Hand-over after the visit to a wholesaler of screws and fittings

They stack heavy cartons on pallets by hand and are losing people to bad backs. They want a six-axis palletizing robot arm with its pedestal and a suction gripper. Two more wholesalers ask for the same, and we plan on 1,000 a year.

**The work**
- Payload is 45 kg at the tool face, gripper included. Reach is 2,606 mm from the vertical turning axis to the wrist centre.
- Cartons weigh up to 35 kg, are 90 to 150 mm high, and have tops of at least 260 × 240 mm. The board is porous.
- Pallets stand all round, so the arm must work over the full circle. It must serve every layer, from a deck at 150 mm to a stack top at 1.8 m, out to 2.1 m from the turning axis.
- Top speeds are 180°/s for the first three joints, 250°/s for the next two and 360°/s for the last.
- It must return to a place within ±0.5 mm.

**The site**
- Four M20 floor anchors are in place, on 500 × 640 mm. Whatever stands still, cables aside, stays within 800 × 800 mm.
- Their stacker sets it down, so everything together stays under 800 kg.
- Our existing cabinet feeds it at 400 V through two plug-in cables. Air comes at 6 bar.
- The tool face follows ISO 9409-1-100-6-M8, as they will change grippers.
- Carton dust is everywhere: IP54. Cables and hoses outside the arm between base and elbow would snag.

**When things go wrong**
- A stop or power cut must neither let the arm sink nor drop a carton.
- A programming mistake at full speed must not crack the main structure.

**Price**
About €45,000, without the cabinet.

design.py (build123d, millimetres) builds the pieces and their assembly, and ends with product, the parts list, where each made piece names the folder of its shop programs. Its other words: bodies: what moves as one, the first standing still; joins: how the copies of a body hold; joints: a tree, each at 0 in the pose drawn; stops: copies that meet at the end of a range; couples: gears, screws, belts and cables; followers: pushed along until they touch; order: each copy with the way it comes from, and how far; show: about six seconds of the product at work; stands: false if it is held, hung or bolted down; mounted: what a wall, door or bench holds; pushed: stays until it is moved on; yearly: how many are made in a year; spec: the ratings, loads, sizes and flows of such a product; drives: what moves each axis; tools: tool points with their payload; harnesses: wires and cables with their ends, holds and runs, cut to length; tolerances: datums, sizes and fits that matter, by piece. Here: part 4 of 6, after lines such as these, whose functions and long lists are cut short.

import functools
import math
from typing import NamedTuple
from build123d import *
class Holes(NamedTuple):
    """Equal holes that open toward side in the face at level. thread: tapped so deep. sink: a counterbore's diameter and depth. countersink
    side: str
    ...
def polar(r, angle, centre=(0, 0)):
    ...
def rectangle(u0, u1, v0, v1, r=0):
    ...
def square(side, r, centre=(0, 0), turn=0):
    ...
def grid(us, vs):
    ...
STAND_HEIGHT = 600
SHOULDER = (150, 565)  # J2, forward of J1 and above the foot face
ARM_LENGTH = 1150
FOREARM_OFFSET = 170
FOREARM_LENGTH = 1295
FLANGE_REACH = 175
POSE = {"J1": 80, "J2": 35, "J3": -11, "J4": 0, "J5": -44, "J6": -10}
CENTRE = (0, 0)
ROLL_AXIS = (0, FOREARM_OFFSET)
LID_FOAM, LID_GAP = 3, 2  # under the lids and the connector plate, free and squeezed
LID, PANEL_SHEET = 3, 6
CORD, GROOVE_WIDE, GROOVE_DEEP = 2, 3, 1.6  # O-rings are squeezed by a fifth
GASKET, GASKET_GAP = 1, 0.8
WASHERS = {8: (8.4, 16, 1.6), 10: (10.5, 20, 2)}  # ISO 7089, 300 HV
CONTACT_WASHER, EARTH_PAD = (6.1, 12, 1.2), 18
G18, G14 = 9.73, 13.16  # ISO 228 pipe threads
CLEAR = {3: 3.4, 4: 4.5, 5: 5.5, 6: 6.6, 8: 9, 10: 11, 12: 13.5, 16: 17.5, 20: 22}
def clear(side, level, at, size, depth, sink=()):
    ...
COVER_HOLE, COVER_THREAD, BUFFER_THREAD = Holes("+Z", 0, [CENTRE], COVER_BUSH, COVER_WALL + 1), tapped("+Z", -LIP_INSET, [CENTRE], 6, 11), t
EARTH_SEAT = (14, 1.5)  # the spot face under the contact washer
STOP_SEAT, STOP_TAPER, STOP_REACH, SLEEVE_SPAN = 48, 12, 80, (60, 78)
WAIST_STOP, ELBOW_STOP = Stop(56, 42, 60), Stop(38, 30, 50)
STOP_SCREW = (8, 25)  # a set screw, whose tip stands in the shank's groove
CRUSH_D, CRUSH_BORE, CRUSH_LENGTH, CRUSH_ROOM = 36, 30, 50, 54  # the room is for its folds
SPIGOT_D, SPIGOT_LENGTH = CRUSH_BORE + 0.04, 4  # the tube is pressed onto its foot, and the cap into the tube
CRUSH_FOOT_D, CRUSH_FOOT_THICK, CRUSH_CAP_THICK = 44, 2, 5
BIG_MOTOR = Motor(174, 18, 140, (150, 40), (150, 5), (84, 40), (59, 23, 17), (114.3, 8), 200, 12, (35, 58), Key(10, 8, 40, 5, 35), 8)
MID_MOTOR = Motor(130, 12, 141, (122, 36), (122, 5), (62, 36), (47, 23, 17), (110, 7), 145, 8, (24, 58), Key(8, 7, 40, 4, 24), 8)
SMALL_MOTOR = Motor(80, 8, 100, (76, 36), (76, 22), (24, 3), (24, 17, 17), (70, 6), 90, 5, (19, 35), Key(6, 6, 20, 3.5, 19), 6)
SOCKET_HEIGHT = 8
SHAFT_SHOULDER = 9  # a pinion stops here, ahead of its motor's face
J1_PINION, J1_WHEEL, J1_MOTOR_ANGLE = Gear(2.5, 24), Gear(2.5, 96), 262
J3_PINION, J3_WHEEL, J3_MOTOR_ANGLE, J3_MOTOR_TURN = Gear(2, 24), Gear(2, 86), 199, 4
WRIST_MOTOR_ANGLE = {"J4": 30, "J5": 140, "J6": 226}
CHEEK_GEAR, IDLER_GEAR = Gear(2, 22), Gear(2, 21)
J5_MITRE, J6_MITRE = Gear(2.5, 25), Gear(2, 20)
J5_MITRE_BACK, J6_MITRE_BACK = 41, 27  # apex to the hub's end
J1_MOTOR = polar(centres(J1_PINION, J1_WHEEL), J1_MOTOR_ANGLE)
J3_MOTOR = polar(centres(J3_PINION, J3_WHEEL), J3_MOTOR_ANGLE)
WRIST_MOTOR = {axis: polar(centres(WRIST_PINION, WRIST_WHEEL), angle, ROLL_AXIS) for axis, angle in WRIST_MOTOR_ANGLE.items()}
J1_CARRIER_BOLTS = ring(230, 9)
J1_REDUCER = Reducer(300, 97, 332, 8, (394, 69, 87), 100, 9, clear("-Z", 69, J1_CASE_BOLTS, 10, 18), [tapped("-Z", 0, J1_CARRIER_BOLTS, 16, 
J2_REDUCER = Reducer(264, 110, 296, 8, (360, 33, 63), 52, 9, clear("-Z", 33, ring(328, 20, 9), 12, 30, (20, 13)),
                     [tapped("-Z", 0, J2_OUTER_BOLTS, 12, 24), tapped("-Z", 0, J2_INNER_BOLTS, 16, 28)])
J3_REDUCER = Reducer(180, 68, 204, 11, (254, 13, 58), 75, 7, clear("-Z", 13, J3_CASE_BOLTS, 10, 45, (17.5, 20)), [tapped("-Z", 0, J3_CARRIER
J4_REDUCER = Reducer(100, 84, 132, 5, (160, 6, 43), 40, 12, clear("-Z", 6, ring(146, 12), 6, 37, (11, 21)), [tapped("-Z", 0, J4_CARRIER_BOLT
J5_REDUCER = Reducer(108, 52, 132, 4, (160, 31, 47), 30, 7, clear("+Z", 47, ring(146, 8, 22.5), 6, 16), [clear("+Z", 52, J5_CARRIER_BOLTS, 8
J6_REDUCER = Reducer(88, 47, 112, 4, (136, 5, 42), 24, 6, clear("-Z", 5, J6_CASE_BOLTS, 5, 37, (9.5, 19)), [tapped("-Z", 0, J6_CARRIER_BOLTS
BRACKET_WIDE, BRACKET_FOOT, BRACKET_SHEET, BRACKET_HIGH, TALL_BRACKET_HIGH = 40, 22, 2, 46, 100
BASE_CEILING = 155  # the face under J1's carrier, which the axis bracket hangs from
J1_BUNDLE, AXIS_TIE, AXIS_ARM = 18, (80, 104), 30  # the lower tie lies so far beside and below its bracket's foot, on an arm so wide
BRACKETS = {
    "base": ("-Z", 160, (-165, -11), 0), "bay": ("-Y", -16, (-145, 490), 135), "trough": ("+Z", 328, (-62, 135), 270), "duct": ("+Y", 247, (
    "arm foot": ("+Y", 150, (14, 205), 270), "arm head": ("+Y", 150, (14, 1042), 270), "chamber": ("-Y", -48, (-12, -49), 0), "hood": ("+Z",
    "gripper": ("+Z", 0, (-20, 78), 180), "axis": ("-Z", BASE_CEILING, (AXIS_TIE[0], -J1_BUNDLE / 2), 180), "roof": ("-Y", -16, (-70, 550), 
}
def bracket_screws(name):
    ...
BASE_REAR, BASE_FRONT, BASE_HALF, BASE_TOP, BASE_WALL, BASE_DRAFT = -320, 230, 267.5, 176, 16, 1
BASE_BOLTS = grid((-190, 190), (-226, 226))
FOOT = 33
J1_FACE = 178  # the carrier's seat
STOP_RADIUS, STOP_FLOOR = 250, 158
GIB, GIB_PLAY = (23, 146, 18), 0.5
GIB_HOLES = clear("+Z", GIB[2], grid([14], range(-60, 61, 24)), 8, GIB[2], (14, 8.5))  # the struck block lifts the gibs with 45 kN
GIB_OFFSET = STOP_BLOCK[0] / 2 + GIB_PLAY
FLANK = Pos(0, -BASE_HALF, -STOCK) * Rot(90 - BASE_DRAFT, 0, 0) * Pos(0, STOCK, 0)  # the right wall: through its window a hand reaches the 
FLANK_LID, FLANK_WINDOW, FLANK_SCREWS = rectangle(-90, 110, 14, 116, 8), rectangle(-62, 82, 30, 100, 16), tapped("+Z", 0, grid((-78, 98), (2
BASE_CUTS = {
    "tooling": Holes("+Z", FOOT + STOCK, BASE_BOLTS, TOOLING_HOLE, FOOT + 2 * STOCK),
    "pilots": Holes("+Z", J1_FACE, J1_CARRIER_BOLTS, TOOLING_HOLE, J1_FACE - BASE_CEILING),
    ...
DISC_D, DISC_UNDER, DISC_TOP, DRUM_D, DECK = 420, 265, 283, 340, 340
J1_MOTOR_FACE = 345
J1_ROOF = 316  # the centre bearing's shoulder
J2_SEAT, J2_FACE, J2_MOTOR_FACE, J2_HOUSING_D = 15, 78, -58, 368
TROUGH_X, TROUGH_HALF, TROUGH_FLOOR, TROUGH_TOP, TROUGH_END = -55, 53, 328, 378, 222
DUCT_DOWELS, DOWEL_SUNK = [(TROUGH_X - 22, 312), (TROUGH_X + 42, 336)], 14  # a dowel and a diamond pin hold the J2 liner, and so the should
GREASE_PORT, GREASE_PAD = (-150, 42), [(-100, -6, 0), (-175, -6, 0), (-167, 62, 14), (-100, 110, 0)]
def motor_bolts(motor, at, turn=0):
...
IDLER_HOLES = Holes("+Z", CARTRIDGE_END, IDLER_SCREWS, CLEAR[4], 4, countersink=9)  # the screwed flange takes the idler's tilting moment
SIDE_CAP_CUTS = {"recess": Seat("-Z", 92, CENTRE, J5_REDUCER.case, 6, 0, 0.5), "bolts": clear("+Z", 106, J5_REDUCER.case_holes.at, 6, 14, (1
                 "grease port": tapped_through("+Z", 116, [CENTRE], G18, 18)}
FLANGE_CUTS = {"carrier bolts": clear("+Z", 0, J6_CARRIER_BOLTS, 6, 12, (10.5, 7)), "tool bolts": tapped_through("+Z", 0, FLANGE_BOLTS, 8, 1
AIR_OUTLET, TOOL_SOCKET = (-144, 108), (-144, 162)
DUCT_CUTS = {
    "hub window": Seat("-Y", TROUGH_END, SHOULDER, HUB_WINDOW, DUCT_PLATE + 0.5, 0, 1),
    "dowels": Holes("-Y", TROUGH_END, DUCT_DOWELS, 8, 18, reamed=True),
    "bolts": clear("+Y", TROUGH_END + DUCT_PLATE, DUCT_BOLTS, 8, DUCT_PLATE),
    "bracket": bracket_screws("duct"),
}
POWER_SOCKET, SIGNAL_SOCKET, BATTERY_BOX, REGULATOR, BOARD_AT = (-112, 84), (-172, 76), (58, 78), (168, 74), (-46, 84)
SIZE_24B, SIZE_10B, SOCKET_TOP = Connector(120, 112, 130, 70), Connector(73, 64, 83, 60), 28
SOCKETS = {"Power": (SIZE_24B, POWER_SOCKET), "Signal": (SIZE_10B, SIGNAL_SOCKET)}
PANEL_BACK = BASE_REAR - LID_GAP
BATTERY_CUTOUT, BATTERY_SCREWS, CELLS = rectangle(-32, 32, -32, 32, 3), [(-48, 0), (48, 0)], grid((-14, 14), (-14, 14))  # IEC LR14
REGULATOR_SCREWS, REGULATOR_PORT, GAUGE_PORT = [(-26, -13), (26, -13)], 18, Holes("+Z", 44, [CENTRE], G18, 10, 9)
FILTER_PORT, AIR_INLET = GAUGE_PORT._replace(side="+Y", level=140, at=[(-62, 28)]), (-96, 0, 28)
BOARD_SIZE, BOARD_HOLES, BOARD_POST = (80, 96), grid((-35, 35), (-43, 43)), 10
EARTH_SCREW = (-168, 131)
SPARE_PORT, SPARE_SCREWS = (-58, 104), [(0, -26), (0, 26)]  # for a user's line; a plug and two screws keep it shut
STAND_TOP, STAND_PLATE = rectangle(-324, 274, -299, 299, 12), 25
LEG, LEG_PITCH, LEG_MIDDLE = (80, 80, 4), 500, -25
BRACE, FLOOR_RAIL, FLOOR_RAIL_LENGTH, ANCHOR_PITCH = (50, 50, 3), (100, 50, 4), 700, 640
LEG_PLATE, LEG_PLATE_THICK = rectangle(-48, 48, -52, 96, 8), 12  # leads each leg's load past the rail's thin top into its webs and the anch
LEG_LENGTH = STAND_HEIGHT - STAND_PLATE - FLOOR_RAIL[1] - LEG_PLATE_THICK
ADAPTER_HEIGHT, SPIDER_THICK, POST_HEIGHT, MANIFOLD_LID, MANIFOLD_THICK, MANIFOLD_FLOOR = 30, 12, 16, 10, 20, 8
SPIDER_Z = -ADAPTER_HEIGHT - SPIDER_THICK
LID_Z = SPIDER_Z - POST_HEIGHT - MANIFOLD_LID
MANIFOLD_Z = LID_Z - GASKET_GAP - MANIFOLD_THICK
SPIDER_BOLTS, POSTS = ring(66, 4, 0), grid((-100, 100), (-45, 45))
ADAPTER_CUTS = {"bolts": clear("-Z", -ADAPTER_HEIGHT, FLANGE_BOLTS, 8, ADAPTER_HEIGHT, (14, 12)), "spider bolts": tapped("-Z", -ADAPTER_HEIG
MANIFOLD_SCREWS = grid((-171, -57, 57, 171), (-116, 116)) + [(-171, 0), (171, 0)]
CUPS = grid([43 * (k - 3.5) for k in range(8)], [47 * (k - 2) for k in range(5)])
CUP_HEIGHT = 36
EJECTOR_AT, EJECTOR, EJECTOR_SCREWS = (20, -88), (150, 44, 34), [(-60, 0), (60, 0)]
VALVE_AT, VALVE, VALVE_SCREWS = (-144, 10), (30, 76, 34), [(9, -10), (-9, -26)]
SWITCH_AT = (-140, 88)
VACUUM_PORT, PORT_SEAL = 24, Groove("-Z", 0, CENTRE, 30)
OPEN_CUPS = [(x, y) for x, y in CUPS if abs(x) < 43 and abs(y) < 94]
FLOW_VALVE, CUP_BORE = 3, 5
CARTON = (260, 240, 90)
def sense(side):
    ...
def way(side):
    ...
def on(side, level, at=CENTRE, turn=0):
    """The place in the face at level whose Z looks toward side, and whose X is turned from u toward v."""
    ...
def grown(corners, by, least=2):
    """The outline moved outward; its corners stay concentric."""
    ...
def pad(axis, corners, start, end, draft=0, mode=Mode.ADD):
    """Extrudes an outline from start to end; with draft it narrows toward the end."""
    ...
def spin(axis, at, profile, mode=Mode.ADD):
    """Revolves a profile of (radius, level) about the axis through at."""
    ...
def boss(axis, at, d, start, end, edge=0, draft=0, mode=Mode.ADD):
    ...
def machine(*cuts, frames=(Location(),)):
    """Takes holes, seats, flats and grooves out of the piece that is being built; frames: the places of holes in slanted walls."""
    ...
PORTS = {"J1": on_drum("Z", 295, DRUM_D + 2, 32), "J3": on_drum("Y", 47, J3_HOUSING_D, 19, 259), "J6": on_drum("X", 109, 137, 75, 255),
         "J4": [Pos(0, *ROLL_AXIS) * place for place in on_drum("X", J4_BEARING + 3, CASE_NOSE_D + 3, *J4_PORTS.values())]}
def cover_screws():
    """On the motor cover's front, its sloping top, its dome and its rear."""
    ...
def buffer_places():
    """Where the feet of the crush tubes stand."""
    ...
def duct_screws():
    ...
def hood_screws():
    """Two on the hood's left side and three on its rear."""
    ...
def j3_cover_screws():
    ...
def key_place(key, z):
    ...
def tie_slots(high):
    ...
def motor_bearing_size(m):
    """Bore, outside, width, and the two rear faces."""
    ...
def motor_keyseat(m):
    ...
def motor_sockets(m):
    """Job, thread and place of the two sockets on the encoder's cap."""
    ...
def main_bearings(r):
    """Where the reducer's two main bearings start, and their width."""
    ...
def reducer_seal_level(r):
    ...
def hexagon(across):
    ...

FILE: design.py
def gland_end(size):
    return 0, -size.body / 2 - 30, SOCKET_TOP + size.hood - 26


def make_cable_hood(size):
    """Its gland points to -Y."""
    _, end, z = gland_end(size)
    with BuildPart() as hood:
        pad("Z", rectangle(-21.5, 21.5, -size.body / 2, size.body / 2, 6), SOCKET_TOP, SOCKET_TOP + size.hood, 3)
        fillet(hood.faces().sort_by(Axis.Z)[-1].edges(), 1.5)
        spin("Y", (0, z), [(0, end + 36), (15, end + 36), (15, end + 14), (13, end + 14), (12.5, end, 2), (0, end)])
        pad("Y", moved(hexagon(31), (0, z)), end + 16, end + 23)
    return hood.part


def make_battery_box():
    with BuildPart() as box:
        pad("Z", rectangle(-58, 58, -44, 44, 12), 0, 3)
        pad("Z", grown(BATTERY_CUTOUT, -0.5), 0, -52)
        machine(Holes("+Z", 3, CELLS, 26.6, 50), clear("+Z", 3, BATTERY_SCREWS, 4, 3))
    return box.part


def make_battery_lid():
    with BuildPart() as lid:
        pad("Z", rectangle(-58, 58, -44, 44, 12), 3, 12, 10)
        machine(clear("+Z", 12, BATTERY_SCREWS, 4, 9))
    return lid.part


def make_cell():
    with BuildPart() as cell:
        boss("Z", CENTRE, 26.2, 0, 48.5, 1)
        boss("Z", CENTRE, 7, 48.5, 50)
    return cell.part


def make_regulator():
    """The filter stands on its inlet side, toward -X, with the supply's gauge on top; the outlet passes the plate."""
    (x, z), (inlet, *on_axis) = *FILTER_PORT.at, AIR_INLET
    with BuildPart() as regulator:
        pad("Z", rectangle(-32, 32, -19, -7, 4), 0, 4)
        pad("Z", square(40, 5), 0, GAUGE_PORT.level)
        boss("Y", (0, 24), 30, 20, 62, 4)
        pad("Y", rectangle(x - 15, x + 15, z - 18, z + 18, 5), -20, 20)
        boss("Y", (x, z), 28, -20, -70, 8)
        boss("Y", (x, z), 28, 20, FILTER_PORT.level, 4)
        boss("X", on_axis, 16, -20, inlet, 1)
        boss("Z", CENTRE, 14, 0, -24, 1)
        machine(clear("+Z", 4, REGULATOR_SCREWS, 4, 4), GAUGE_PORT, FILTER_PORT)
    return regulator.part


def make_gauge():
    with BuildPart() as gauge:
        boss("Z", CENTRE, 42, 44, 66, 2)
        boss("Z", CENTRE, G18, 44, 37)
        boss("Z", CENTRE, 35, 64, 66, mode=Mode.SUBTRACT)
    return gauge.part


def make_bulkhead(bore):
    """A G1/4 feed-through, for air or for the tool cable."""
    with BuildPart() as fitting:
        boss("Z", CENTRE, G14, 0, -MOTOR_PLATE)
        boss("Z", CENTRE, 11, -MOTOR_PLATE, -24, 1)
        pad("Z", hexagon(17), 0, 6)
        boss("Z", CENTRE, 14, 6, 20, 1)
        if bore:
            Hole(bore / 2)
    return fitting.part


def make_earth_stud():
    with BuildPart() as earth:
        boss("Z", CENTRE, 5, -PANEL_SHEET, 13, 0.5)
        boss("Z", CENTRE, 10, 0, 1)
        for z in (1, 6):
            pad("Z", hexagon(8), z, z + 4)
    return earth.part


def make_board_post():
    with BuildPart() as post:
        pad("Z", hexagon(5.5), 0, BOARD_POST)
        boss("Z", CENTRE, 3, 0, -PANEL_SHEET)
        machine(Holes("+Z", BOARD_POST, [CENTRE], 3, 7))
    return post.part


def make_suction_cup(throat):
    """A flow valve's ball is left off"""
    with BuildPart() as cup:
        spin("Z", CENTRE, [(CUP_BORE / 2 + 0.5, 5), (throat / 2, 6.5), (throat / 2, 7.5), (G18 / 2, 7.5), (G18 / 2, 0), (8, 0), (8, -11), (18.4, -18), (11, -25), (20, -35), (20, -CUP_HEIGHT), (18, -CUP_HEIGHT), (8, -25), (14.5, -18), (CUP_BORE / 2 + 0.5, -11)])
    return cup.part


def make_ejector():
    length, width, height = EJECTOR
    with BuildPart() as ejector:
        pad("Z", rectangle(-length / 2, length / 2, -width / 2, width / 2, 4), 0, height)
        boss("X", (0, height / 2), 30, -length / 2, -length / 2 - 36, 3)  # silencer
        boss("X", (0, height / 2), 14, length / 2, length / 2 + 14, 1)
        machine(clear("+Z", height, EJECTOR_SCREWS, 4, height), Holes("-Z", 0, [CENTRE], VACUUM_PORT, 20), PORT_SEAL)
    return ejector.part


def make_valve():
    width, length, height = VALVE
    with BuildPart() as valve:
        pad("Z", rectangle(-width / 2, width / 2, -length / 2, length / 2, 3), 0, height)
        boss("Y", (0, height / 2), 14, -length / 2, -length / 2 - 10, 1)
        boss("Z", (0, 4), 14, height, height + 18, 1)
        pad("Z", square(22, 3, (0, 25)), height, height + 14)
        machine(clear("+Z", height, VALVE_SCREWS, 4, height))
    return valve.part


def make_carton():
    with BuildPart() as carton:
        Box(*CARTON, align=(Align.CENTER, Align.CENTER, Align.MAX))
    return carton.part


def make_vacuum_switch():
    with BuildPart() as switch:
        boss("Z", CENTRE, G18, 0, -8)
        pad("Z", hexagon(17), 0, 8)
        boss("Z", CENTRE, 19, 8, 40, 2)
    return switch.part


# ================================================================ Layout: where each copy lies, what it moves with, and when it is fitted
BASE = Pos(0, 0, STAND_HEIGHT) * Rot(0, 0, 90)
TURRET = BASE * Rot(0, 0, POSE["J1"])
ARM = TURRET * Pos(SHOULDER[0], 0, SHOULDER[1]) * Rot(0, POSE["J2"], 0)
ELBOW = ARM * Pos(0, 0, ARM_LENGTH) * Rot(0, -POSE["J3"], 0)
WRIST = ELBOW * Pos(FOREARM_LENGTH, 0, FOREARM_OFFSET) * Rot(POSE["J4"], 0, 0)
ROLL = WRIST * on("+X", -FOREARM_LENGTH)  # Z along the forearm
NOSE = ROLL * Rot(0, 0, NOSE_TURN)
TILT = WRIST * Rot(0, -POSE["J5"], 0)
FLANGE = TILT * on("+X", FLANGE_REACH, turn=-90 + POSE["J6"])
GRIPPER = FLANGE * Rot(180, 0, 0)
PLACES, BODIES, JOINS, STANDARD = {}, {"base": []}, [], {}


def point(frame, *at):
    return [round(v, 3) for v in (frame * Pos(*at)).position]


def toward(frame, side):
    ahead = (frame * Pos(way(side) if isinstance(side, str) else Vector(side).normalized())).position
    return [round(v, 6) for v in ahead - frame.position]


def copies(piece, body, *places):
    had = PLACES.setdefault(piece, [])
    names = [f"{piece}-{len(had) + k + 1}" for k in range(len(places))]
    had += places
    BODIES.setdefault(body, []).extend(names)
    return names


def put(names, frame, side="+Z", travel=60):
    return {"put": names, "from": toward(frame, side), "travel": travel}


def fit(piece, body, place, side="+Z", travel=60):
    """One copy, which comes from that side of its own place."""
    return put(copies(piece, body, place), place, side, travel)


def led(step, frame, *moves):
    """The same step with its way in given move by move, from its place outward: (side, distance)."""
    return {"put": step["put"], "path": [[round(v * far, 3) for v in toward(frame, side)] for side, far in moves]}


def group(name, steps, frame, side, travel):
    return [{"group": name, "steps": steps}, put([f"@{name}"], frame, side, travel)]


def last(piece):
    return f"{piece}-{len(PLACES[piece])}"


def pressed(step, into):
    JOINS.extend([name, into, "press"] for name in step["put"])
    return step


def snapped(step, into):
    """Pressed in until its bead catches."""
    JOINS.extend([name, into, "snap"] for name in step["put"])
    return pressed(step, into)


def screws_at(size, length, body, places, kind="Cap"):
    """Cap screws are of class 12.9. All but the earthing screws go in with a medium thread locker, which also seals threads that open into grease or vacuum."""
    piece = f"{kind} screw M{size}x{length}"
    STANDARD[piece] = {"bought": {"Cap": "ISO4762", "Button": "ISO7380", "Countersunk": "ISO10642", "Set": "ISO4026"}[kind] + f" M{size}x{length}", "finish": "blackened steel"}
    return put(copies(piece, body, *places), places[0], "+Z", length + 5)


def screws(holes, length, body, frame, grip=0, kind="Cap"):
    """Into tapped holes through so much grip, or seated on clearance holes."""
    size = holes.d if holes.thread else next(size for size, d in CLEAR.items() if d == holes.d)
    level = holes.level + sense(holes.side) * (grip - (holes.sink[1] if holes.sink else 0))
    return screws_at(size, length, body, [frame * on(holes.side, level, at) for at in holes.at], kind)


def washered(holes, length, body, frame):
    """Screws on hardened washers, where they bear on aluminium."""
    size = next(size for size, d in CLEAR.items() if d == holes.d)
    level = holes.level - sense(holes.side) * (holes.sink[1] if holes.sink else 0)
    places = [frame * on(holes.side, level, at) for at in holes.at]
    return [put(copies(f"Washer M{size}", body, *places), places[0], travel=40), screws(holes, length, body, frame, WASHERS[size][2])]


def cast_cover(piece, strip, lip, places, body, frame, side, travel):
    """The foam strip is stuck round the lip, and the cover goes over it. The earthing screw is tightened first, dry; the others go through bushes."""
    earth, others = frame * places[0] * Pos(0, 0, -EARTH_SEAT[1]), [frame * place for place in places[1:]]
    steps = [fit(strip, body, frame, side, travel), fit(piece, body, frame, side, travel),
             fit("Contact washer", body, earth, travel=15), screws_at(6, 16, body, [earth * Pos(0, 0, CONTACT_WASHER[2])], "Button")]
    JOINS.append([last(strip), lip, "glue"])
    for place in others:
        steps += [pressed(fit("Cover bush", body, place, travel=15), last(piece)), screws_at(6, 16, body, [place], "Button")]
    return steps


def lid(name, body, frame, holes, *aside):
    """A sheet on its gasket, over tapped holes in a face that looks along Y or Z."""
    def flat(above, thickness):
        return frame * (on("+Z", holes.level + above) if holes.side == "+Z" else on("-Y", holes.level + above + thickness))
    steps = fit(f"{name} gasket", body, flat(0, LID_FOAM)), fit(f"{name} lid", body, flat(LID_GAP, LID)), screws(holes, 12, body, frame, LID_GAP + LID, "Button")
    return [led(step, frame, (holes.side, 20), *aside) for step in steps]


def stop_pin(name, stop, cuts, body, frame):
    """The sleeve is stretched over the pin's tip into its waist."""
    seat, hole = cuts["stop seat"], cuts["stop screw"]
    place = frame * on(seat.side, seat.level, seat.at)
    sunk = hole.depth - 1 + (stop.shank - stop.pin.grooves[0][0]) / 2 - STOP_SCREW[1]
    return [*group(f"{body} stop", [fit(f"{name} pin", body, place), fit(f"{name} sleeve", body, place * Pos(0, 0, SLEEVE_SPAN[0]), travel=30)], place, "+Z", STOP_SEAT + 5),
            screws(hole, STOP_SCREW[1], body, frame, -sunk, "Set")]


def crush_stop(seat):
    """The foot is screwed to its seat, tube and cap are driven home on it, and the buffer is screwed into the cap."""
    foot = seat * Pos(0, 0, CRUSH_FOOT_THICK)
    cap = foot * Pos(0, 0, CRUSH_LENGTH)
    return [fit("Crush foot", "turret", foot), screws_at(BUFFER_THREAD.d, 16, "turret", [foot * Pos(0, 0, SPIGOT_LENGTH)], "Countersunk"),
            pressed(fit("Crush tube", "turret", foot), last("Crush foot")), pressed(fit("Crush cap", "turret", cap, travel=20), last("Crush tube")),
            fit("Buffer", "turret", cap * Pos(0, 0, CRUSH_CAP_THICK), travel=20)]


def diamond_place(side, level, centring, at):
    """A diamond pin's reliefs lie on the line to the dowel or pilot that centres the joint."""
    return on(side, level, at, math.degrees(math.atan2(at[1] - centring[1], at[0] - centring[0])))


def dowel(hole, body, frame, into):
    return pressed(fit("Diamond pin 8x8", body, frame * diamond_place(hole.side, hole.level, CENTRE, *hole.at), travel=20), into)


TIE_BRACKETS = {}


def cable_bracket(name, body, frame, piece="Cable bracket", travel=60):
    steps = [fit(piece, body, frame * on(*BRACKETS[name])), screws(bracket_screws(name), 8, body, frame, BRACKET_SHEET)]
    TIE_BRACKETS[name] = last(piece), PLACES[piece][-1]
    return [{**step, "travel": travel} for step in steps]


BEARINGS = {"6000": (10, 26, 8), "6001": (12, 28, 8), "6005": (25, 47, 12), "6801": (12, 21, 5), "6805": (25, 37, 7), "6808": (40, 52, 7), "6809": (45, 58, 7), "6815": (75, 95, 10), "6820": (100, 125, 13)}
LIP_SEALS = {25: (25, 40, 7), 45: (45, 60, 7), 60: (60, 80, 8), 80: (80, 100, 7)}


def bearing(number, place, side, inner, outer, travel=60):
    """inner and outer: the body of each ring, and the copy that it sits on or in."""
    names = []
    for part, (body, seat) in (("inner", inner), ("outer", outer)):
        piece = f"Bearing {number} {part} ring"
        STANDARD[piece] = {"bought": "ball bearing {} 2RS, {} x {} x {}".format(number, *BEARINGS[number]), "material": "bearing steel", "finish": "ground steel"}
        names += copies(piece, body, place)
        JOINS.append([names[-1], seat, "press"])  # on a seat of nominal size (H7, h6) the ring is only a push fit
    return put(names, place, side, travel)


def lip_seal(bore, body, place, side, into):
    STANDARD[f"Lip seal {bore}"] = {"bought": "rotary shaft seal {} x {} x {}, type A, nbr".format(*LIP_SEALS[bore]), "material": "rubber NBR", "finish": "black rubber"}
    return pressed(fit(f"Lip seal {bore}", body, place, side, 120), into)


def o_ring(seat, body, place):
    piece = f"O-ring {round(seat)}"
    STANDARD[piece] = {"bought": f"O-ring {round(seat) - 4} x 2, NBR 70", "material": "rubber NBR", "finish": "black rubber"}
    return fit(piece, body, place)


def face_seal(groove, body, frame):
    return o_ring(groove.d + CORD, body, frame * on(groove.side, groove.level, groove.at) * Pos(0, 0, -GROOVE_DEEP / 2))


def pipe(axis, bore, body, place, travel):
    steps = [fit(f"{axis} pipe", body, place), snapped(fit(f"{axis} liner", body, place, "-Z", 190), f"{axis} pipe-1"), {**o_ring(bore, body, place * Pos(0, 0, sum(PIPE_GROOVE) / 2)), "travel": 180}]
    return group(f"{axis} pipe", steps, place, "-Z", travel)


def plugged(body, frame, *ports):
    """Taper plugs, sunk below the face; a port is a place, or tapped holes."""
    places = [place for port in ports for place in ([on(port.side, port.level, at) * Pos(0, 0, -0.5) for at in port.at] if isinstance(port, Holes) else [port * Pos(0, 0, -3)])]
    return [fit("Taper plug", body, frame * place, travel=20) for place in places]


def key_in(seat, body, frame, shaft):
    key, z = seat
    piece = f"Key {key.width}x{key.length}"
    STANDARD[piece] = {"bought": f"parallel key DIN6885 A {key.width} x {key.height} x {key.length}, steel C45", "material": "steel C45", "finish": "bright steel"}
    return pressed(fit(piece, body, frame * key_place(key, z), travel=8), shaft)


def needles(shape, frame, into, dry):
    """The inner shaft's two bearings, and a sealing ring at the end that looks into the dry forearm."""
    (_, start), (_, end) = shape.inside[1], shape.inside[-2]
    steps = [fit("Needle bearing", "J5 shaft", frame * Pos(0, 0, z), side) for z, side in ((start - 10, "-Z"), (end, "+Z"))]
    steps.append(fit("Sealing ring", "J5 shaft", frame * (on("-Z", end + 13) if dry == "+Z" else on("+Z", start - 13)), "-Z"))
    return [pressed(step, into) for step in steps]


def meshing(driver, turn, follower, angle):
    """The turn of a gear that lies at that angle from its driver."""
    return (angle + 180 + 180 / follower.teeth - (turn - angle) * driver.teeth / follower.teeth) % (360 / follower.teeth)


def reducer(axis, r, place, case, carrier, fast=None):
    """The unit as delivered, and the O-ring on its spigot."""
    names = copies(f"{axis} reducer case", case, place) + copies(f"{axis} reducer carrier", carrier, place)
    names += copies(f"{axis} main bearing", case, *[place * Pos(0, 0, z) for z in main_bearings(r)[0]])
    names += copies(f"{axis} reducer input", f"{axis} input", fast) if fast else []
    return [{"put": names}, o_ring(r.case, case, place * Pos(0, 0, reducer_seal_level(r)))]


MOTORS = {  # size, name of its pieces, body, frame, side, face, place, turn
    "J1": (BIG_MOTOR, "J1", "turret", TURRET, "-Z", J1_MOTOR_FACE, J1_MOTOR, 0),
    "J2": (BIG_MOTOR, "J2", "turret", TURRET, "+Y", J2_MOTOR_FACE, SHOULDER, 0),
    "J3": (MID_MOTOR, "J3", "elbow", ELBOW, "+Y", J3_MOTOR_FACE, J3_MOTOR, J3_MOTOR_TURN),
    **{axis: (SMALL_MOTOR, "Wrist", "elbow", ELBOW, "+X", BOX_FRONT, at, 0) for axis, at in WRIST_MOTOR.items()},
}


PLUG_TURNS = {"J1": (0, 180, 180), "J2": (0, 180, 180), "J3": (0, 0, 0), "J4": (20, 200, 190), "J5": (90, 215, 225), "J6": (90, 170, 135)}  # the encoder's cap, its power plug, its encoder plug


def encoder_place(axis):
    _, _, _, frame, side, level, at, _ = MOTORS[axis]
    return frame * on(side, level, at, PLUG_TURNS[axis][0])


def motor(axis, turn, pinion, draw_bolt, bolt_length):
    """The motor with its pinion, built aside and bolted to its seat."""
    m, name, body, frame, side, level, at, clock = MOTORS[axis]
    place, shaft, fast = frame * on(side, level, at, clock), frame * on(side, level, at, turn), f"{axis} rotor"
    unit = [n for part in ("housing", "stator", "brake") for n in copies(f"{name} motor {part}", body, place)] + copies(f"{name} motor encoder", body, encoder_place(axis))
    unit += copies(f"{name} motor bearing", body, *[place * Pos(0, 0, z) for z in motor_bearing_size(m)[3]]) + copies(f"{name} motor rotor", fast, shaft)
    steps = [{"put": unit}, o_ring(m.pilot[0], body, place * Pos(0, 0, m.pilot[1] / 2)), key_in(motor_keyseat(m), fast, shaft, unit[-1])]
    if pinion:
        end = SHAFT_SHOULDER + pinion.blank.inside[-1][1]
        steps += [fit(f"{axis} pinion", fast, shaft * Pos(0, 0, SHAFT_SHOULDER)), fit(f"{name} end washer", fast, shaft * Pos(0, 0, end)),
                  screws_at(m.draw_bolt, draw_bolt, fast, [shaft * Pos(0, 0, end + END_WASHER)], "Countersunk")]
    else:
        steps += [fit("J2 reducer input", fast, shaft), screws_at(m.draw_bolt, draw_bolt, fast, [shaft * Pos(0, 0, J2_INPUT_END)])]
    return [*group(f"{axis} motor", steps, place, "-Z", 140), screws(clear("-Z", -m.flange, motor_bolts(m, CENTRE), m.bolt, m.flange), bolt_length, body, place)]


def pedestal():
    xs, ys = [LEG_MIDDLE + side * LEG_PITCH / 2 for side in (-1, 1)], [side * LEG_PITCH / 2 for side in (-1, 1)]
    rail_top = FLOOR_RAIL[1] - STAND_HEIGHT
    foot = rail_top + LEG_PLATE_THICK
    rails = copies("Floor rail", "base", *[BASE * on("-Y", 0, (x, rail_top - FLOOR_RAIL[1] / 2)) for x in xs])
    legs = {at: copies("Stand leg", "base", BASE * on("+Z", foot + LEG_LENGTH / 2, at, 180 * (at[1] < 0)))[0] for at in grid(xs, ys)}
    steps = [{"put": rails}, fit("Floor plate", "base", BASE * Pos(LEG_MIDDLE, 0, rail_top - 2 * FLOOR_RAIL[2] - 2 * LID))]
    JOINS.extend(["Floor plate-1", rail, "weld"] for rail in rails)
    for rail, x in zip(rails, xs):
        for side in ("-Y", "+Y"):
            steps.append(fit("Anchor sleeve", "base", BASE * Pos(x, sense(side) * ANCHOR_PITCH / 2, FLOOR_RAIL[2] - STAND_HEIGHT), side))
            JOINS.append([last("Anchor sleeve"), rail, "weld"])
        for y in ys:
            steps.append(fit("Leg plate", "base", BASE * on("+Z", rail_top, (x, y), 180 * (y < 0))))
            JOINS.extend([[last("Leg plate"), rail, "weld"], [legs[x, y], last("Leg plate"), "weld"]])
    steps.append(put(list(legs.values()), BASE))
    for z in (foot + 40, -STAND_PLATE - 40):
        for place, ends in [*[(on("-Y", 0, (x, z)), grid([x], ys)) for x in xs], *[(on("+X", LEG_MIDDLE, (y, z)), grid(xs, [y])) for y in ys]]:
            steps.append(put(copies("Stand brace", "base", BASE * place), BASE, "+Z", 560))
            JOINS.extend([last("Stand brace"), legs[at], "weld"] for at in ends)
    steps.append(fit("Stand top", "base", BASE * Pos(0, 0, -STAND_PLATE)))
    JOINS.extend([leg, "Stand top-1", "weld"] for leg in legs.values())  # MAG fillet welds
    return steps


def outside_panel(at):
    return BASE * on("-X", PANEL_BACK - PANEL_SHEET, at, 180)


BOARD = BASE * on("+X", PANEL_BACK + BOARD_POST, BOARD_AT)

def connector_panel():
    box, air, spare = outside_panel(BATTERY_BOX), outside_panel(REGULATOR), outside_panel(SPARE_PORT)
    steps = [fit("Connector plate", "base", BASE * on("+X", PANEL_BACK - PANEL_SHEET))]
    for job, (size, at) in SOCKETS.items():
        steps += [fit(f"{job} socket", "base", outside_panel(at)), screws(clear("+Z", 4, size.screws, 4, 4), 10, "base", outside_panel(at))]
    steps += [
        fit("Battery box", "base", box), put(copies("Cell", "base", *[box * Pos(*at, -47) for at in CELLS]), box), fit("Battery lid", "base", box),
        screws(clear("+Z", 12, BATTERY_SCREWS, 4, 12), 16, "base", box),
        fit("Air regulator", "base", air), screws(clear("+Z", 4, REGULATOR_SCREWS, 4, 4), 10, "base", air), fit("Air gauge", "base", air),
        fit("Air gauge", "base", air * on(FILTER_PORT.side, FILTER_PORT.level - GAUGE_PORT.level, *FILTER_PORT.at)),
        pressed(fit("Blanking plug", "base", spare), "Connector plate-1"), screws_at(4, 10, "base", [spare * Pos(*at) for at in SPARE_SCREWS]),
        put(copies("Board post", "base", *[BOARD * Pos(*at, -BOARD_POST) for at in BOARD_HOLES]), BOARD), fit("Encoder board", "base", BOARD),
        screws(clear("+Z", 1.6, BOARD_HOLES, 3, 1.6), 6, "base", BOARD), fit("Earth stud", "base", BASE * on("+X", PANEL_BACK, EARTH_SCREW)),
    ]
    return [fit("Panel gasket", "base", BASE * on("+X", BASE_REAR - LID_FOAM), "-Z"), *group("connector panel", steps, BASE, "-X", 90),
            screws(BASE_CUTS["panel screws"], 16, "base", BASE, LID_GAP + PANEL_SHEET, "Button"), *[fit(f"{job} hood", "base", outside_panel(at)) for job, (_, at) in SOCKETS.items()]]


def waist():
    unit = TURRET * Pos(0, 0, J1_FACE)
    gear = unit * Pos(0, 0, J1_GEAR_LEVEL)
    drive = reducer("J1", J1_REDUCER, unit, "turret", "base", unit)
    PLACES["J1 reducer carrier"] = [BASE * Pos(0, 0, J1_FACE)]
    drive += [fit("J1 centre gear", "J1 input", gear), screws(J1_CENTRE_GEAR.bolts, 20, "J1 input", gear),
              bearing("6820", TURRET * Pos(0, 0, J1_ROOF - 13), "+Z", ("J1 input", "J1 reducer input-1"), ("turret", "Turret-1"))]
    earth = BASE_CUTS["earth"]
    casting = [fit("Base", "base", BASE), face_seal(BASE_CUTS["O-ring"], "base", BASE), fit("Earth stud", "base", BASE * on(earth.side, earth.level, *earth.at))]
    track = BASE * Pos(-STOP_RADIUS, 0, STOP_FLOOR)
    casting += [fit("Stop block", "J1 stop", track), put(copies("Stop gib", "base", *[track * Rot(0, 0, side) * Pos(GIB_OFFSET, 0, 0) for side in (0, 180)]), BASE),
                screws(BASE_CUTS["gib screws"], 20, "base", BASE, GIB[2] - GIB_HOLES.sink[1])]
    steps = [
        fit("Turret", "turret", TURRET), lip_seal(80, "turret", TURRET * on("-Z", J1_ROOF + 8), "+Z", "Turret-1"), *stop_pin("Stop", WAIST_STOP, TURRET_CUTS, "turret", TURRET),
        *group("J1 reducer", drive, TURRET, "-Z", 80), screws(J1_REDUCER.case_holes, 35, "turret", unit),
        *group("base", casting, BASE, "-Z", 60), screws(clear("-Z", BASE_CEILING, J1_CARRIER_BOLTS, 16, 0), 45, "base", BASE),
        *pipe("J1", BASE_CUTS["pipe"].d, "base", BASE * Pos(0, 0, BASE_CEILING), 340), screws(BASE_CUTS["pipe screws"], 14, "base", BASE, 6),
        *cable_bracket("base", "base", BASE, "Tall bracket"), *cable_bracket("axis", "base", BASE, "Axis bracket"),
    ]
    feet = [led(fit(piece, "base", BASE * Pos(x, y, FOOT + z)), BASE, ("+Z", 65), ((0, y, 0), 200)) for x, y in BASE_BOLTS for piece, z in (("Foot washer", 0), ("Foot bolt", 3))]
    aside, lowered, bolts = motor("J1", meshing(J1_WHEEL, 0, J1_PINION, J1_MOTOR_ANGLE), J1_MOTOR_PINION, 25, 35)
    return [
        *group("waist", steps, BASE, "+Z", 100), *feet,
        *cable_bracket("bay", "turret", TURRET), *cable_bracket("roof", "turret", TURRET), *cable_bracket("trough", "turret", TURRET),
        aside, led(lowered, TURRET, ("+Z", 72), ("-Y", 300)), led(bolts, TURRET, ("+Z", 210), ("-Y", 300)),
        fit("Grease plug", "turret", TURRET * on("+Z", TURRET_CUTS["grease port"].level, GREASE_PORT), travel=20),
        *[step for place in buffer_places() for step in crush_stop(TURRET * place)],
    ]


def shoulder():
    unit = TURRET * on("-Y", J2_FACE, SHOULDER)
    drive = reducer("J2", J2_REDUCER, unit, "turret", "lower arm")
    PLACES["J2 reducer carrier"] = [ARM * on("-Y", J2_FACE)]
    duct = [fit("Duct plate", "turret", TURRET), snapped(fit("J2 liner", "turret", TURRET * on("+Y", TROUGH_END, SHOULDER), "-Z"), "Duct plate-1")]
    return [
        *group("J2 reducer", drive, TURRET, "+Y", 80), screws(J2_REDUCER.case_holes, 35, "turret", unit),
        fit("Lower arm", "lower arm", ARM, "+Y", 60), screws(ARM_CUTS["outer bolts"], 45, "lower arm", ARM), screws(ARM_CUTS["inner bolts"], 50, "lower arm", ARM),
        *plugged("turret", TURRET, TURRET_CUTS["J2 ports"], *PORTS["J1"]), *plugged("lower arm", ARM, ARM_CUTS["tooling beam"]),
        fit("Earth stud", "lower arm", ARM * on("+Y", ARM_CUTS["earth"].level, *ARM_CUTS["earth"].at), travel=80),
        *motor("J2", 0, None, 80, 30), *cable_bracket("arm foot", "lower arm", ARM), *cable_bracket("arm head", "lower arm", ARM),
        lip_seal(80, "lower arm", ARM * on("-Y", HUB_END), "-Z", "Lower arm-1"),
        pressed(fit("Dowel 8x30", "turret", TURRET * on("+Y", TROUGH_END - DOWEL_SUNK, DUCT_DOWELS[0]), travel=20), "Turret-1"),
        pressed(fit("Diamond pin 8x16", "turret", TURRET * diamond_place("+Y", TROUGH_END, *DUCT_DOWELS), travel=20), "Turret-1"),
        *group("duct plate", duct, TURRET, "+Y", 60), *washered(DUCT_CUTS["bolts"], 40, "turret", TURRET), *cable_bracket("duct", "turret", TURRET),
    ]


def elbow():
    unit = ELBOW * on("-Y", J3_FACE)
    gear = unit * Pos(0, 0, J3_GEAR_LEVEL)
    drive = reducer("J3", J3_REDUCER, unit, "elbow", "lower arm", unit)
    PLACES["J3 reducer carrier"] = [ARM * on("-Y", J3_FACE, (0, ARM_LENGTH))]
    drive += [fit("J3 centre gear", "J3 input", gear), screws(J3_CENTRE_GEAR.bolts, 16, "J3 input", gear),
              bearing("6815", ELBOW * on("-Y", J3_ROOF + 10), "+Z", ("J3 input", "J3 reducer input-1"), ("elbow", "Elbow housing-1"))]
    steps = [
        fit("Elbow housing", "elbow", ELBOW), lip_seal(60, "elbow", ELBOW * on("+Y", J3_ROOF - 9), "+Z", "Elbow housing-1"),
        *group("J3 reducer", drive, ELBOW, "+Y", 80), screws(J3_REDUCER.case_holes, 45, "elbow", unit), *plugged("elbow", ELBOW, *PORTS["J3"]),
        *cable_bracket("hood", "elbow", ELBOW, travel=220), *cable_bracket("chamber", "elbow", ELBOW, "Tall bracket", 200),
    ]
    return [
        face_seal(ARM_CUTS["O-ring"], "lower arm", ARM), *group("elbow", steps, ELBOW, "-Y", 60), screws(ARM_CUTS["J3 bolts"], 40, "lower arm", ARM),
        *pipe("J3", ARM_CUTS["J3 pipe"].d, "lower arm", ARM * on("-Y", HEAD_FLOOR, (0, ARM_LENGTH)), 210), screws(ARM_CUTS["pipe screws"], 14, "lower arm", ARM, 6),
        *motor("J3", meshing(J3_WHEEL, 0, J3_PINION, J3_MOTOR_ANGLE), J3_MOTOR_PINION, 60, 25),
    ]


def wrist_drive():
    unit = ELBOW * on("-X", J4_FACE, ROLL_AXIS)

    def at(x):
        return ROLL * Pos(0, 0, x)
    root = [fit("Forearm root", "forearm", ROLL), *[face_seal(ROOT_CUTS[f"{end} O-ring"], "forearm", ROLL) for end in ("rear", "front")],
            bearing("6005", at(J4_FACE), "-Z", ("J5 shaft", "J5 stub-1"), ("forearm", "Forearm root-1"))]
    middle = [fit("J5 stub", "J5 shaft", ROLL), *needles(J5_STUB, ROLL, "J5 stub-1", "+Z"), key_in(KEYSEATS["J5 stub"][0], "J5 shaft", ROLL, "J5 stub-1"),
              pressed(fit("J5 wheel", "J5 shaft", at(GEAR_LEVEL["J5"]), "-Z"), "J5 stub-1")]
    inner = [fit("J6 stub", "J6 shaft", ROLL), key_in(KEYSEATS["J6 stub"][0], "J6 shaft", ROLL, "J6 stub-1"), fit("Circlip 12", "J6 shaft", at(J6_STUB.grooves[0][1]), travel=300),
             pressed(fit("J6 wheel", "J6 shaft", at(GEAR_LEVEL["J6"]), "-Z"), "J6 stub-1"), bearing("6801", at(CASE_REAR - 5), "-Z", ("J6 shaft", "J6 stub-1"), ("elbow", "Motor plate-1"))]
    steps = [
        fit("Gear case", "elbow", ELBOW), bearing("6808", at(J4_BEARING), "+Z", ("J4 input", "J4 reducer input-1"), ("elbow", "Gear case-1")),
        *group("J4 reducer", reducer("J4", J4_REDUCER, unit, "elbow", "forearm", unit), ELBOW, "+X", 110), screws(J4_REDUCER.case_holes, 30, "elbow", unit),
        key_in(KEYSEATS["J4 sleeve"][0], "J4 input", unit, "J4 reducer input-1"), pressed(fit("J4 wheel", "J4 input", at(GEAR_LEVEL["J4"]), "-Z"), "J4 reducer input-1"),
        *group("forearm root", root, ROLL, "+Z", 40), *washered(ROOT_CUTS["carrier bolts"], 35, "forearm", ROLL),
        *group("J5 stub", middle, ROLL, "-Z", 290), fit("Circlip 25", "J5 shaft", at(J5_STUB.grooves[0][1]), travel=100), lip_seal(25, "forearm", ROLL * on("-Z", J4_FACE + 22), "-Z", "Forearm root-1"),
        *group("J6 stub", inner, ROLL, "-Z", 320),
        pressed(fit("Dowel 8x30", "elbow", ELBOW * on("+X", CASE_REAR - PIN_PROUD, PLATE_DOWELS[0]), "-Z"), "Gear case-1"),
        pressed(fit("Diamond pin 8x21", "elbow", ELBOW * diamond_place("-X", CASE_REAR, *PLATE_DOWELS)), "Gear case-1"),
        *group("motor plate", [fit("Motor plate", "elbow", ELBOW), fit("Gear case seal", "elbow", ELBOW, "+X")], ELBOW, "-X", 60), *plugged("elbow", ELBOW, CASE_CUTS["drain"], *PORTS["J4"]),
        fit("Grease plug", "elbow", ELBOW * on("+Z", CASE_CUTS["inlet"].level - CASE_CUTS["inlet"].sink[1], CASE_CUTS["inlet"].at[0])),
        fit("Air outlet", "elbow", ELBOW * on("+X", CASE_REAR, AIR_OUTLET)), fit("Tool socket", "elbow", ELBOW * on("+X", CASE_REAR, TOOL_SOCKET)),
    ]
    for axis, wheel_, draw_bolt in (("J4", J4_WHEEL, 40), ("J5", J5_WHEEL, 25), ("J6", J6_WHEEL, 20)):
        steps += motor(axis, meshing(wheel_.gear, 0, WRIST_PINIONS[axis].gear, WRIST_MOTOR_ANGLE[axis]), WRIST_PINIONS[axis], draw_bolt, 18)
    return [*group("wrist drive", steps, ELBOW, "+X", 200), *[led(step, ELBOW, ("+X", 260)) for step in washered(CASE_CUTS["bolts"], 50, "elbow", ELBOW)],
            *stop_pin("Elbow stop", ELBOW_STOP, CASE_CUTS, "elbow", ELBOW)]


def drive_shaft(axis, travel):
    (*_, start, end), body = DRIVE_TUBES[axis], f"{axis} shaft"
    steps = [fit(f"{axis} drive tube", body, ROLL)]
    for place in (on("+Z", start - COUPLING_BODY), on("-Z", end + COUPLING_BODY)):
        steps.append(fit(f"{axis} coupling", body, ROLL * place, "-Z", 20))
        JOINS.append([last(f"{axis} coupling"), f"{axis} drive tube-1", "weld"])  # TIG, all round, turning between centres
    return group(f"{axis} drive shaft", steps, ROLL, "+Z", travel)


def forearm():
    return [*drive_shaft("J6", 60), *drive_shaft("J5", 800), dowel(ROOT_CUTS["dowel"], "forearm", ROLL, "Forearm root-1"),
            fit("Forearm tube", "forearm", NOSE, travel=830), *washered(clear("+Z", BOLT_SEAT, TUBE_BOLTS, 8, 0), 35, "forearm", NOSE)]


def mitre_clip(body, place):
    return fit("Circlip 10", body, place * on("-Z", MITRE_GROOVE[2]), travel=10)


def j6_mitre(body, place, shaft):
    """Shims, gear and circlip, on a shaft that points at the apex."""
    return [fit("Mitre shim", body, place * Pos(0, 0, J6_MITRE_BACK), "-Z"), pressed(fit("J6 mitre gear", body, place, "-Z"), shaft), mitre_clip(body, place)]


def cartridge(body, x, turn):
    """A cross shaft in two bearings, with a mitre gear inside and a spur gear in the cheek."""
    place, shaft = TILT * on("-Y", 0, (x, 0)), TILT * on("-Y", 0, (x, 0), turn)
    steps = [fit("Cartridge", "wrist", place), fit("Cross shaft", body, shaft)]
    inner, outer = (body, last("Cross shaft")), ("wrist", last("Cartridge"))
    steps.insert(1, bearing("6001", place * Pos(0, 0, CARTRIDGE.inside[0][1]), "-Z", inner, outer))
    shim, *mitre = j6_mitre(body, shaft, inner[1])
    steps += [bearing("6001", place * Pos(0, 0, CARTRIDGE.inside[-2][1]), "+Z", inner, outer), shim, *[key_in(seat, body, shaft, inner[1]) for seat in KEYSEATS["cross shaft"]],
              *mitre, pressed(fit("Cheek gear", body, shaft), inner[1])]
    return [*group(body, steps, place, "+Z", 70), screws(CARTRIDGE_HOLES, 12, "wrist", place)]


def wrist():
    axial, back = WRIST * on("+X", 0), WRIST * on("-X", 0)
    upper = (180 / J6_MITRE.teeth - POSE["J5"]) % (360 / J6_MITRE.teeth)
    idler = meshing(CHEEK_GEAR, upper, IDLER_GEAR, 0)
    lower = meshing(IDLER_GEAR, idler, CHEEK_GEAR, 0)
    output = 180 / J6_MITRE.teeth - lower
    j5_unit, j6_unit, j6_fast, pin = TILT * on("+Y", HEAD_LEFT), TILT * on("-X", J6_FACE), TILT * on("-X", J6_FACE, turn=output), TILT * on("-Y", 0, (IDLER_X, 0))
    j5_fast, cap = WRIST * on("+Y", HEAD_LEFT), TILT * on("+Y", 0)
    rings = ("J5 shaft", "J5 spindle-1"), ("forearm", "Wrist body-1")
    middle = [fit("J5 spindle", "J5 shaft", axial), *needles(J5_SPINDLE, axial, "J5 spindle-1", "-Z"), bearing("6805", axial * Pos(0, 0, STUB_BEARINGS[0] - 7), "+Z", *rings),
              bearing("6805", axial * Pos(0, 0, STUB_BEARINGS[1] - 7), "-Z", *rings, 80), fit("Mitre spacer", "J5 shaft", axial), key_in(KEYSEATS["J5 spindle"][0], "J5 shaft", axial, "J5 spindle-1")]
    inner = [fit("J6 spindle", "J6 shaft", axial), fit("Circlip 12", "J6 shaft", axial * Pos(0, 0, J6_SPINDLE.grooves[0][2] - 1), "-Z")]
    thrust = [("Thrust washer", THRUST_HEIGHT), ("Thrust needle cage", THRUST_HEIGHT - THRUST_WASHER[2]), ("Thrust washer", THRUST_WASHER[2])]
    j5 = reducer("J5", J5_REDUCER, j5_unit, "wrist", "forearm", j5_fast)
    PLACES["J5 reducer carrier"] = [j5_fast]
    j6 = reducer("J6", J6_REDUCER, j6_unit, "wrist", "flange", j6_fast)
    PLACES["J6 reducer carrier"] = [GRIPPER * Pos(0, 0, FLANGE_REACH - J6_FACE)]

    def through_opening(step, ahead):
        return led(step, WRIST, ("+X", ahead), ("+Y", 100))
    steps = [
        fit("Wrist body", "forearm", WRIST), *group("J5 spindle", middle, WRIST, "-X", 130), fit("Circlip 37", "forearm", axial * Pos(0, 0, STUB_BEARINGS[1] - 8.5), "-Z", 80),
        lip_seal(25, "forearm", axial * Pos(0, 0, WRIST_REAR - 3), "-Z", "Wrist body-1"), dowel(WRIST_CUTS["dowel"], "forearm", WRIST, "Wrist body-1"),
        through_opening(pressed(fit("J5 mitre gear", "J5 shaft", back), "J5 spindle-1"), 30),
        *group("J6 spindle", inner, WRIST, "-X", 190), *[through_opening(fit(piece, "J6 shaft", axial * Pos(0, 0, -J6_MITRE_BACK - behind)), 24) for piece, behind in thrust],
        led(key_in(KEYSEATS["J6 spindle"][0], "J6 shaft", axial, "J6 spindle-1"), WRIST, ("+Y", 3), ("+X", 22), ("+Y", 100)),
        through_opening(pressed(fit("J6 mitre gear", "J6 shaft", back), "J6 spindle-1"), 22), through_opening(mitre_clip("J6 shaft", back), 15),
        *plugged("forearm", WRIST, WRIST_CUTS["inlet"], WRIST_CUTS["drain"]), *[face_seal(WRIST_CUTS[f"{face} O-ring"], "forearm", WRIST) for face in ("left", "rear")],
        pressed(fit("Sealing cap", "forearm", WRIST * on("+X", WRIST_CUTS["cap"].level - WRIST_CUTS["cap"].depth)), "Wrist body-1"),
        bearing("6809", WRIST * on("-Y", HEAD_RIGHT + 15), "+Z", ("wrist", "Cartridge-1"), ("forearm", "Wrist body-1")), lip_seal(45, "forearm", WRIST * on("+Y", HEAD_RIGHT), "-Z", "Wrist body-1"),
        fit("Tilting housing", "wrist", TILT, "+X", 170), *plugged("wrist", TILT, *PORTS["J6"], TILT_CUTS["cheek inlet"], TILT_CUTS["cheek drain"]),
        o_ring(TILT_CUTS["cartridge O-ring"].d, "wrist", TILT * on("-Y", CHEEK_FLOOR + GROOVE_WIDE / 2)), *cartridge("J6 cross shaft", 0, upper), *cartridge("J6 lower shaft", LOWER_APEX, lower),
        pressed(fit("Idler pin", "wrist", pin), "Tilting housing-1"), screws(IDLER_HOLES, 12, "wrist", pin, kind="Countersunk"),
        *group("idler", [fit("Idler gear", "J6 idler", pin * Rot(0, 0, idler)), bearing("6000", pin * Pos(0, 0, IDLER_PIN.outside[-2][1]), "-Z", ("wrist", "Idler pin-1"), ("J6 idler", "Idler gear-1"))], pin, "+Z", 30),
        fit("Circlip 10", "wrist", pin * Pos(0, 0, IDLER_PIN.grooves[0][1])),
        fit("Cheek gasket", "wrist", TILT * on("-Y", CHEEK_FACE)), fit("Cheek lid", "wrist", TILT * on("-Y", CHEEK_FACE - GASKET_GAP)), screws(TILT_CUTS["lid screws"], 10, "wrist", TILT, LID + GASKET_GAP),
    ]
    j5 += [key_in(KEYSEATS["J5 input"][0], "J5 input", j5_fast, "J5 reducer input-1"), pressed(fit("J5 mitre gear", "J5 input", WRIST * on("+Y", 0), "-Z"), "J5 reducer input-1")]
    shim, *mitre = j6_mitre("J6 input", TILT * on("+X", LOWER_APEX, turn=output), "J6 reducer input-1")
    j6 += [shim, key_in(KEYSEATS["J6 input"][0], "J6 input", j6_fast, "J6 reducer input-1"), *mitre]
    steps += [
        *group("J5 reducer", j5, WRIST, "+Y", 100), screws(J5_REDUCER.carrier_holes[0], 55, "forearm", j5_fast), fit("Side cap", "wrist", cap), screws(SIDE_CAP_CUTS["bolts"], 35, "wrist", cap),
        *plugged("wrist", cap, SIDE_CAP_CUTS["grease port"]),
        *group("J6 reducer", j6, TILT, "+X", 50), screws(J6_REDUCER.case_holes, 25, "wrist", j6_unit), fit("Tool flange", "flange", FLANGE), screws(FLANGE_CUTS["carrier bolts"], 16, "flange", FLANGE),
    ]
    order = group("wrist", steps, WRIST, "+X", 110)
    for k in range(4):  # each pair of bolts is laid into its pocket from the side
        pair = washered(clear("-Z", POCKET[2][1], WRIST_BOLTS[2 * k:2 * k + 2], 8, 14), 30, "forearm", NOSE)
        order += [led(step, NOSE, ("-Z", 33), ((*polar(1, 90 * k), 0), 40)) for step in pair]
    return order


ON_LID = GRIPPER * Pos(0, 0, LID_Z + MANIFOLD_LID)
ON_EJECTOR, ON_VALVE = ON_LID * Pos(*EJECTOR_AT) * Rot(0, 0, 180), ON_LID * Pos(*VALVE_AT)

def gripper():
    def level(z):
        return GRIPPER * Pos(0, 0, z)
    ejector, valve = ON_EJECTOR, ON_VALVE
    head = [
        fit("Manifold", "flange", level(MANIFOLD_Z)), put(copies("Suction cup", "flange", *[level(MANIFOLD_Z) * Pos(*at) for at in CUPS if at not in OPEN_CUPS]), GRIPPER, "-Z", 20),
        put(copies("Open suction cup", "flange", *[level(MANIFOLD_Z) * Pos(*at) for at in OPEN_CUPS]), GRIPPER, "-Z", 20),
        fit("Manifold gasket", "flange", level(LID_Z - GASKET_GAP)), fit("Manifold lid", "flange", level(LID_Z)), screws(clear("+Z", 0, MANIFOLD_SCREWS, 6, 0), 20, "flange", ON_LID),
        *group("ejector", [fit("Ejector", "flange", ejector), face_seal(PORT_SEAL, "flange", ejector)], ejector, "+Z", 60),
        screws(clear("+Z", EJECTOR[2], EJECTOR_SCREWS, 4, 0), 40, "flange", ejector),
        fit("Valve", "flange", valve), screws(clear("+Z", VALVE[2], VALVE_SCREWS, 4, 0), 40, "flange", valve), fit("Vacuum switch", "flange", ON_LID * Pos(*SWITCH_AT)),
        *cable_bracket("gripper", "flange", ON_LID), put(copies("Gripper post", "flange", *[ON_LID * Pos(*at) for at in POSTS]), GRIPPER),
    ]
    adapter = [fit("Gripper adapter", "flange", GRIPPER, "-Z"), dowel(ADAPTER_CUTS["dowel"], "flange", GRIPPER, "Gripper adapter-1")]
    return [
        *group("pinned adapter", adapter, GRIPPER, "-Z", 60), screws(ADAPTER_CUTS["bolts"], 30, "flange", GRIPPER),
        fit("Gripper spider", "flange", level(SPIDER_Z), "-Z"), screws(ADAPTER_CUTS["spider bolts"], 30, "flange", GRIPPER, SPIDER_THICK),
        *group("suction head", head, GRIPPER, "-Z", 80), *washered(clear("+Z", -ADAPTER_HEIGHT, POSTS, 8, 0), 40, "flange", GRIPPER),
        fit("Carton", "flange", level(MANIFOLD_Z - CUP_HEIGHT), "-Z"),  # the vacuum holds it
    ]


def cable_clips():
    seat = CASE_CUTS["clip"]
    places = {"elbow": ELBOW * on("-Z", seat.level + seat.sink[1], *seat.at, 55), "forearm": NOSE * NOSE_CLIP * Rot(0, 0, 150)}
    return [step for body, place in places.items() for step in (fit("Cable clip", body, place), screws_at(5, 10, body, [place * Pos(0, 0, 2)]))]


def covers():
    lid_screws = ARM_CUTS["lid screws"]
    JOINS.append(["Deck seal-1", "Turret-1", "glue"])
    return [
        *lid("Flank", "base", BASE * FLANK, FLANK_SCREWS), *lid("Tower", "turret", TURRET, TURRET_CUTS["tower screws"]), *lid("Trough", "turret", TURRET, TURRET_CUTS["trough screws"], ("-X", 300)),
        *lid("Arm foot", "lower arm", ARM, lid_screws._replace(at=LOWER_SCREWS)), *lid("Arm head", "lower arm", ARM, lid_screws._replace(at=UPPER_SCREWS)),
        pressed(fit("Blanking plug", "lower arm", ARM * on("+Y", ARM_FACE + LID_GAP + LID, LID_PLUG)), "Arm head lid-1"),
        *cast_cover("Duct cover", "Duct strip", "Duct plate-1", duct_screws(), "turret", TURRET, "+Y", 100),
        led(fit("Deck seal", "turret", TURRET * Pos(0, 0, DECK)), TURRET, ("+Z", 2), ("-Y", 260)),
        *cast_cover("Motor cover", "Motor cover strip", "Turret-1", cover_screws(), "turret", TURRET, "-Y", 260),
        *cast_cover("J3 motor cover", "J3 cover strip", "Elbow housing-1", j3_cover_screws(), "elbow", ELBOW, "-Y", 160),
        *cast_cover("Elbow hood", "Hood strip", "Elbow housing-1", hood_screws(), "elbow", ELBOW, "-X", 200),
    ]


PLUGS = {}


def motor_plugs():
    steps = []
    for axis, (m, name, body, _, side, *_) in MOTORS.items():
        cap, *outlets = PLUG_TURNS[axis]
        encoder = f"{name} motor encoder-{list(WRIST_MOTOR).index(axis) + 1 if axis in WRIST_MOTOR else 1}"
        for (job, d, socket), outlet in zip(motor_sockets(m), outlets):
            place = encoder_place(axis) * socket * Rot(0, 0, cap - outlet if side == "+X" else outlet - cap)
            steps.append(fit(f"Motor plug M{d}", body, place, travel=SOCKET_HEIGHT + 2))
            PLUGS[f"{axis} {job}"] = {"on": encoder, "drawn": steps[-1]["put"][0], "by": f"M{d} 6", "at": point(place, 1.4 * d, 0, d), "out": toward(place, "+X")}
    return steps


ORDER = [*pedestal(), *waist(), *shoulder(), *elbow(), *wrist_drive(), *forearm(), *wrist(), *connector_panel(), *motor_plugs(), *covers(), *gripper(), *cable_clips()]


# ================================================================ Wiring
# The cabinet, which is left out, holds the breaker, each rail's fuse, the six-axis servo amplifier, the brake output, the I/O and the two-channel stop circuit:
# a stop opens the amplifier's contactors and drops the brake supply, so that the spring brakes close. The amplifier also trips on each motor's overload.
#   400 V three-phase, from the amplifier, power socket: J1 13 A, J2 25 A, J3 10 A, J4 to J6 3 A each; two to three times that for seconds
#   90 V DC, from the brake output, power socket: 0.4 A a brake, through its motor's plug
#   5 V 1 A and six serial pairs, from the amplifier, signal socket: through the encoder board to each encoder
#   6 V, from the battery box: through the encoder board's fuse, 4 V regulator and diode, keeps the turn counters while the 5 V is off; the cabinet reads it on SENSE
#   24 V 0.2 A, one output and one input, signal socket: through the tool socket to the valve and the vacuum switch
#   6 bar, from the regulator: through the air outlet and the valve to the ejector; the valve is open without current, so a stop drops no case
#   Earth: a stud each on the connector plate, the base and the lower arm; turret and elbow through the bare flanges of their motors; each cast cover through its contact washer
#   Screens: each pair's drain wire runs from its encoder's case to the board, whose posts earth it on the connector plate
# Power socket: J1 and J2 on the 40 A modules (pins 1 to 8), J3 to J6 and the arm's earth on the 16 A modules (9 to 26), the brakes on the 10 A module (27 to 38), two earth terminals on the frame
# The motors are fed by loose, greased, fine-stranded cores, which bear the twist in the J1 and J3 pipes as a jacketed cable would not
MOTOR_CORES = {"J1": (2.5, 13), "J2": (6, 25), "J3": (1.5, 10), "J4": (0.75, 3), "J5": (0.75, 3), "J6": (0.75, 3)}  # mm2, A
CORE, FINE_CORE = "{} mm2 PTFE flex 600 V {}", "AWG24 PTFE flex {}"
CONTACT_AMPS = {"Power": 40, "Signal": 10}
CABINET_LINES = [("SCREEN", "grey", 0), *[(f"{line}{k + 1}", colour, 0.02) for k in range(6) for line, colour in (("RQ", "green"), ("XRQ", "yellow"))], ("0V", "black", 1), ("SENSE", "white", 0.001), ("+5V", "red", 1)]
TOOL_LINES = [("+24V", "brown"), ("VALVE", "white"), ("TOOL 0V", "blue"), ("VACUUM", "black")]
HOSE = {"kind": "black PU hose", "d": 8}


def end(copy, by, frame, at, side, **more):
    return {"on": copy, "by": by, "at": point(frame, *at), "out": toward(frame, side), **more}


def tied(name, bundle, side="+X"):
    copy, place = TIE_BRACKETS[name]
    slots = tie_slots(TALL_BRACKET_HIGH if "Tall" in copy else BRACKET_HIGH)
    return {"tie": copy, "at": point(place, 0, bundle / 2, (slots[0][2][1] + slots[1][0][1]) / 2), "along": toward(place, side)}


def tied_on_axis():
    copy, place = TIE_BRACKETS["axis"]
    return {"tie": copy, "at": point(place, AXIS_TIE[0], J1_BUNDLE / 2, AXIS_TIE[1]), "along": toward(place, "-Z")}


def breakout(frame, at, along):
    return {"at": point(frame, *at), "along": toward(frame, along)}


def past(frame, *places):
    return [point(frame, *at) for at in places]


def sleeved(*via):
    return {"via": list(via), "cover": "braid"}


def arm_wires():
    for k, (axis, (size, amps)) in enumerate(MOTOR_CORES.items()):
        for pin, (net, colour, load) in enumerate([(f"{axis} U", "brown", amps), (f"{axis} V", "black", amps), (f"{axis} W", "grey", amps), ("PE", "green-yellow", 0)], 1):
            yield [net, f"power.{4 * k + pin}", f"{axis} power.{pin}", CORE.format(size, colour), load]
        for pin, (pole, colour) in enumerate([("+", "red"), ("-", "blue")], 1):
            yield [f"{axis} BRAKE{pole}", f"power.{26 + 2 * k + pin}", f"{axis} power.{4 + pin}", CORE.format(0.5, colour), 0.4]
        for pin, (net, colour, load) in enumerate([("+5V", "red", 0.15), ("0V", "black", 0.15), ("VBAT", "orange", 0.01)], 3):
            yield [net, f"{axis} board.{pin}", f"{axis} encoder.{pin}", FINE_CORE.format(colour), load]
    for pin, (net, colour) in enumerate(TOOL_LINES, 1):
        yield [net, f"signal.{len(CABINET_LINES) + pin}", f"tool.{pin}", FINE_CORE.format(colour), 0.1]


def arm_cables():
    for k, axis in enumerate(MOTOR_CORES):  # a twisted pair and its drain wire
        yield {"kind": "3x0.14 screened robot cable", "d": 2.8, "from": f"{axis} board", "to": f"{axis} encoder",
               "cores": [[f"RQ{k + 1}", "1", "1", "green", 0.02], [f"XRQ{k + 1}", "2", "2", "yellow", 0.02], ["SCREEN", "6", "6", "grey", 0]]}
    yield {"kind": "16x0.25 screened twisted pair cable", "from": "signal", "to": "board", "cores": [[net, str(pin), str(pin), *rest] for pin, (net, *rest) in enumerate(CABINET_LINES, 1)]}
    yield {**HOSE, "from": "air in", "to": "air out"}


def panel_insert(job):
    return end(f"{job} socket-1", "heavy-duty", outside_panel(SOCKETS[job][1]), (0, 0, -14), "-Z", drawn=f"{job} socket-1", amps=CONTACT_AMPS[job], keyed="housings of two sizes")


def inline_plug(side, mates):
    """Under the elbow's hood, where a hand reaches it."""
    return {"by": "JST SM 4", "at": point(ELBOW, 10, -150, 172), "out": toward(ELBOW, side), "row": toward(ELBOW, "+Y"), "body": "elbow", "mates": mates}


ARM_HARNESS = {
    "name": "Arm", "after": "@wrist",
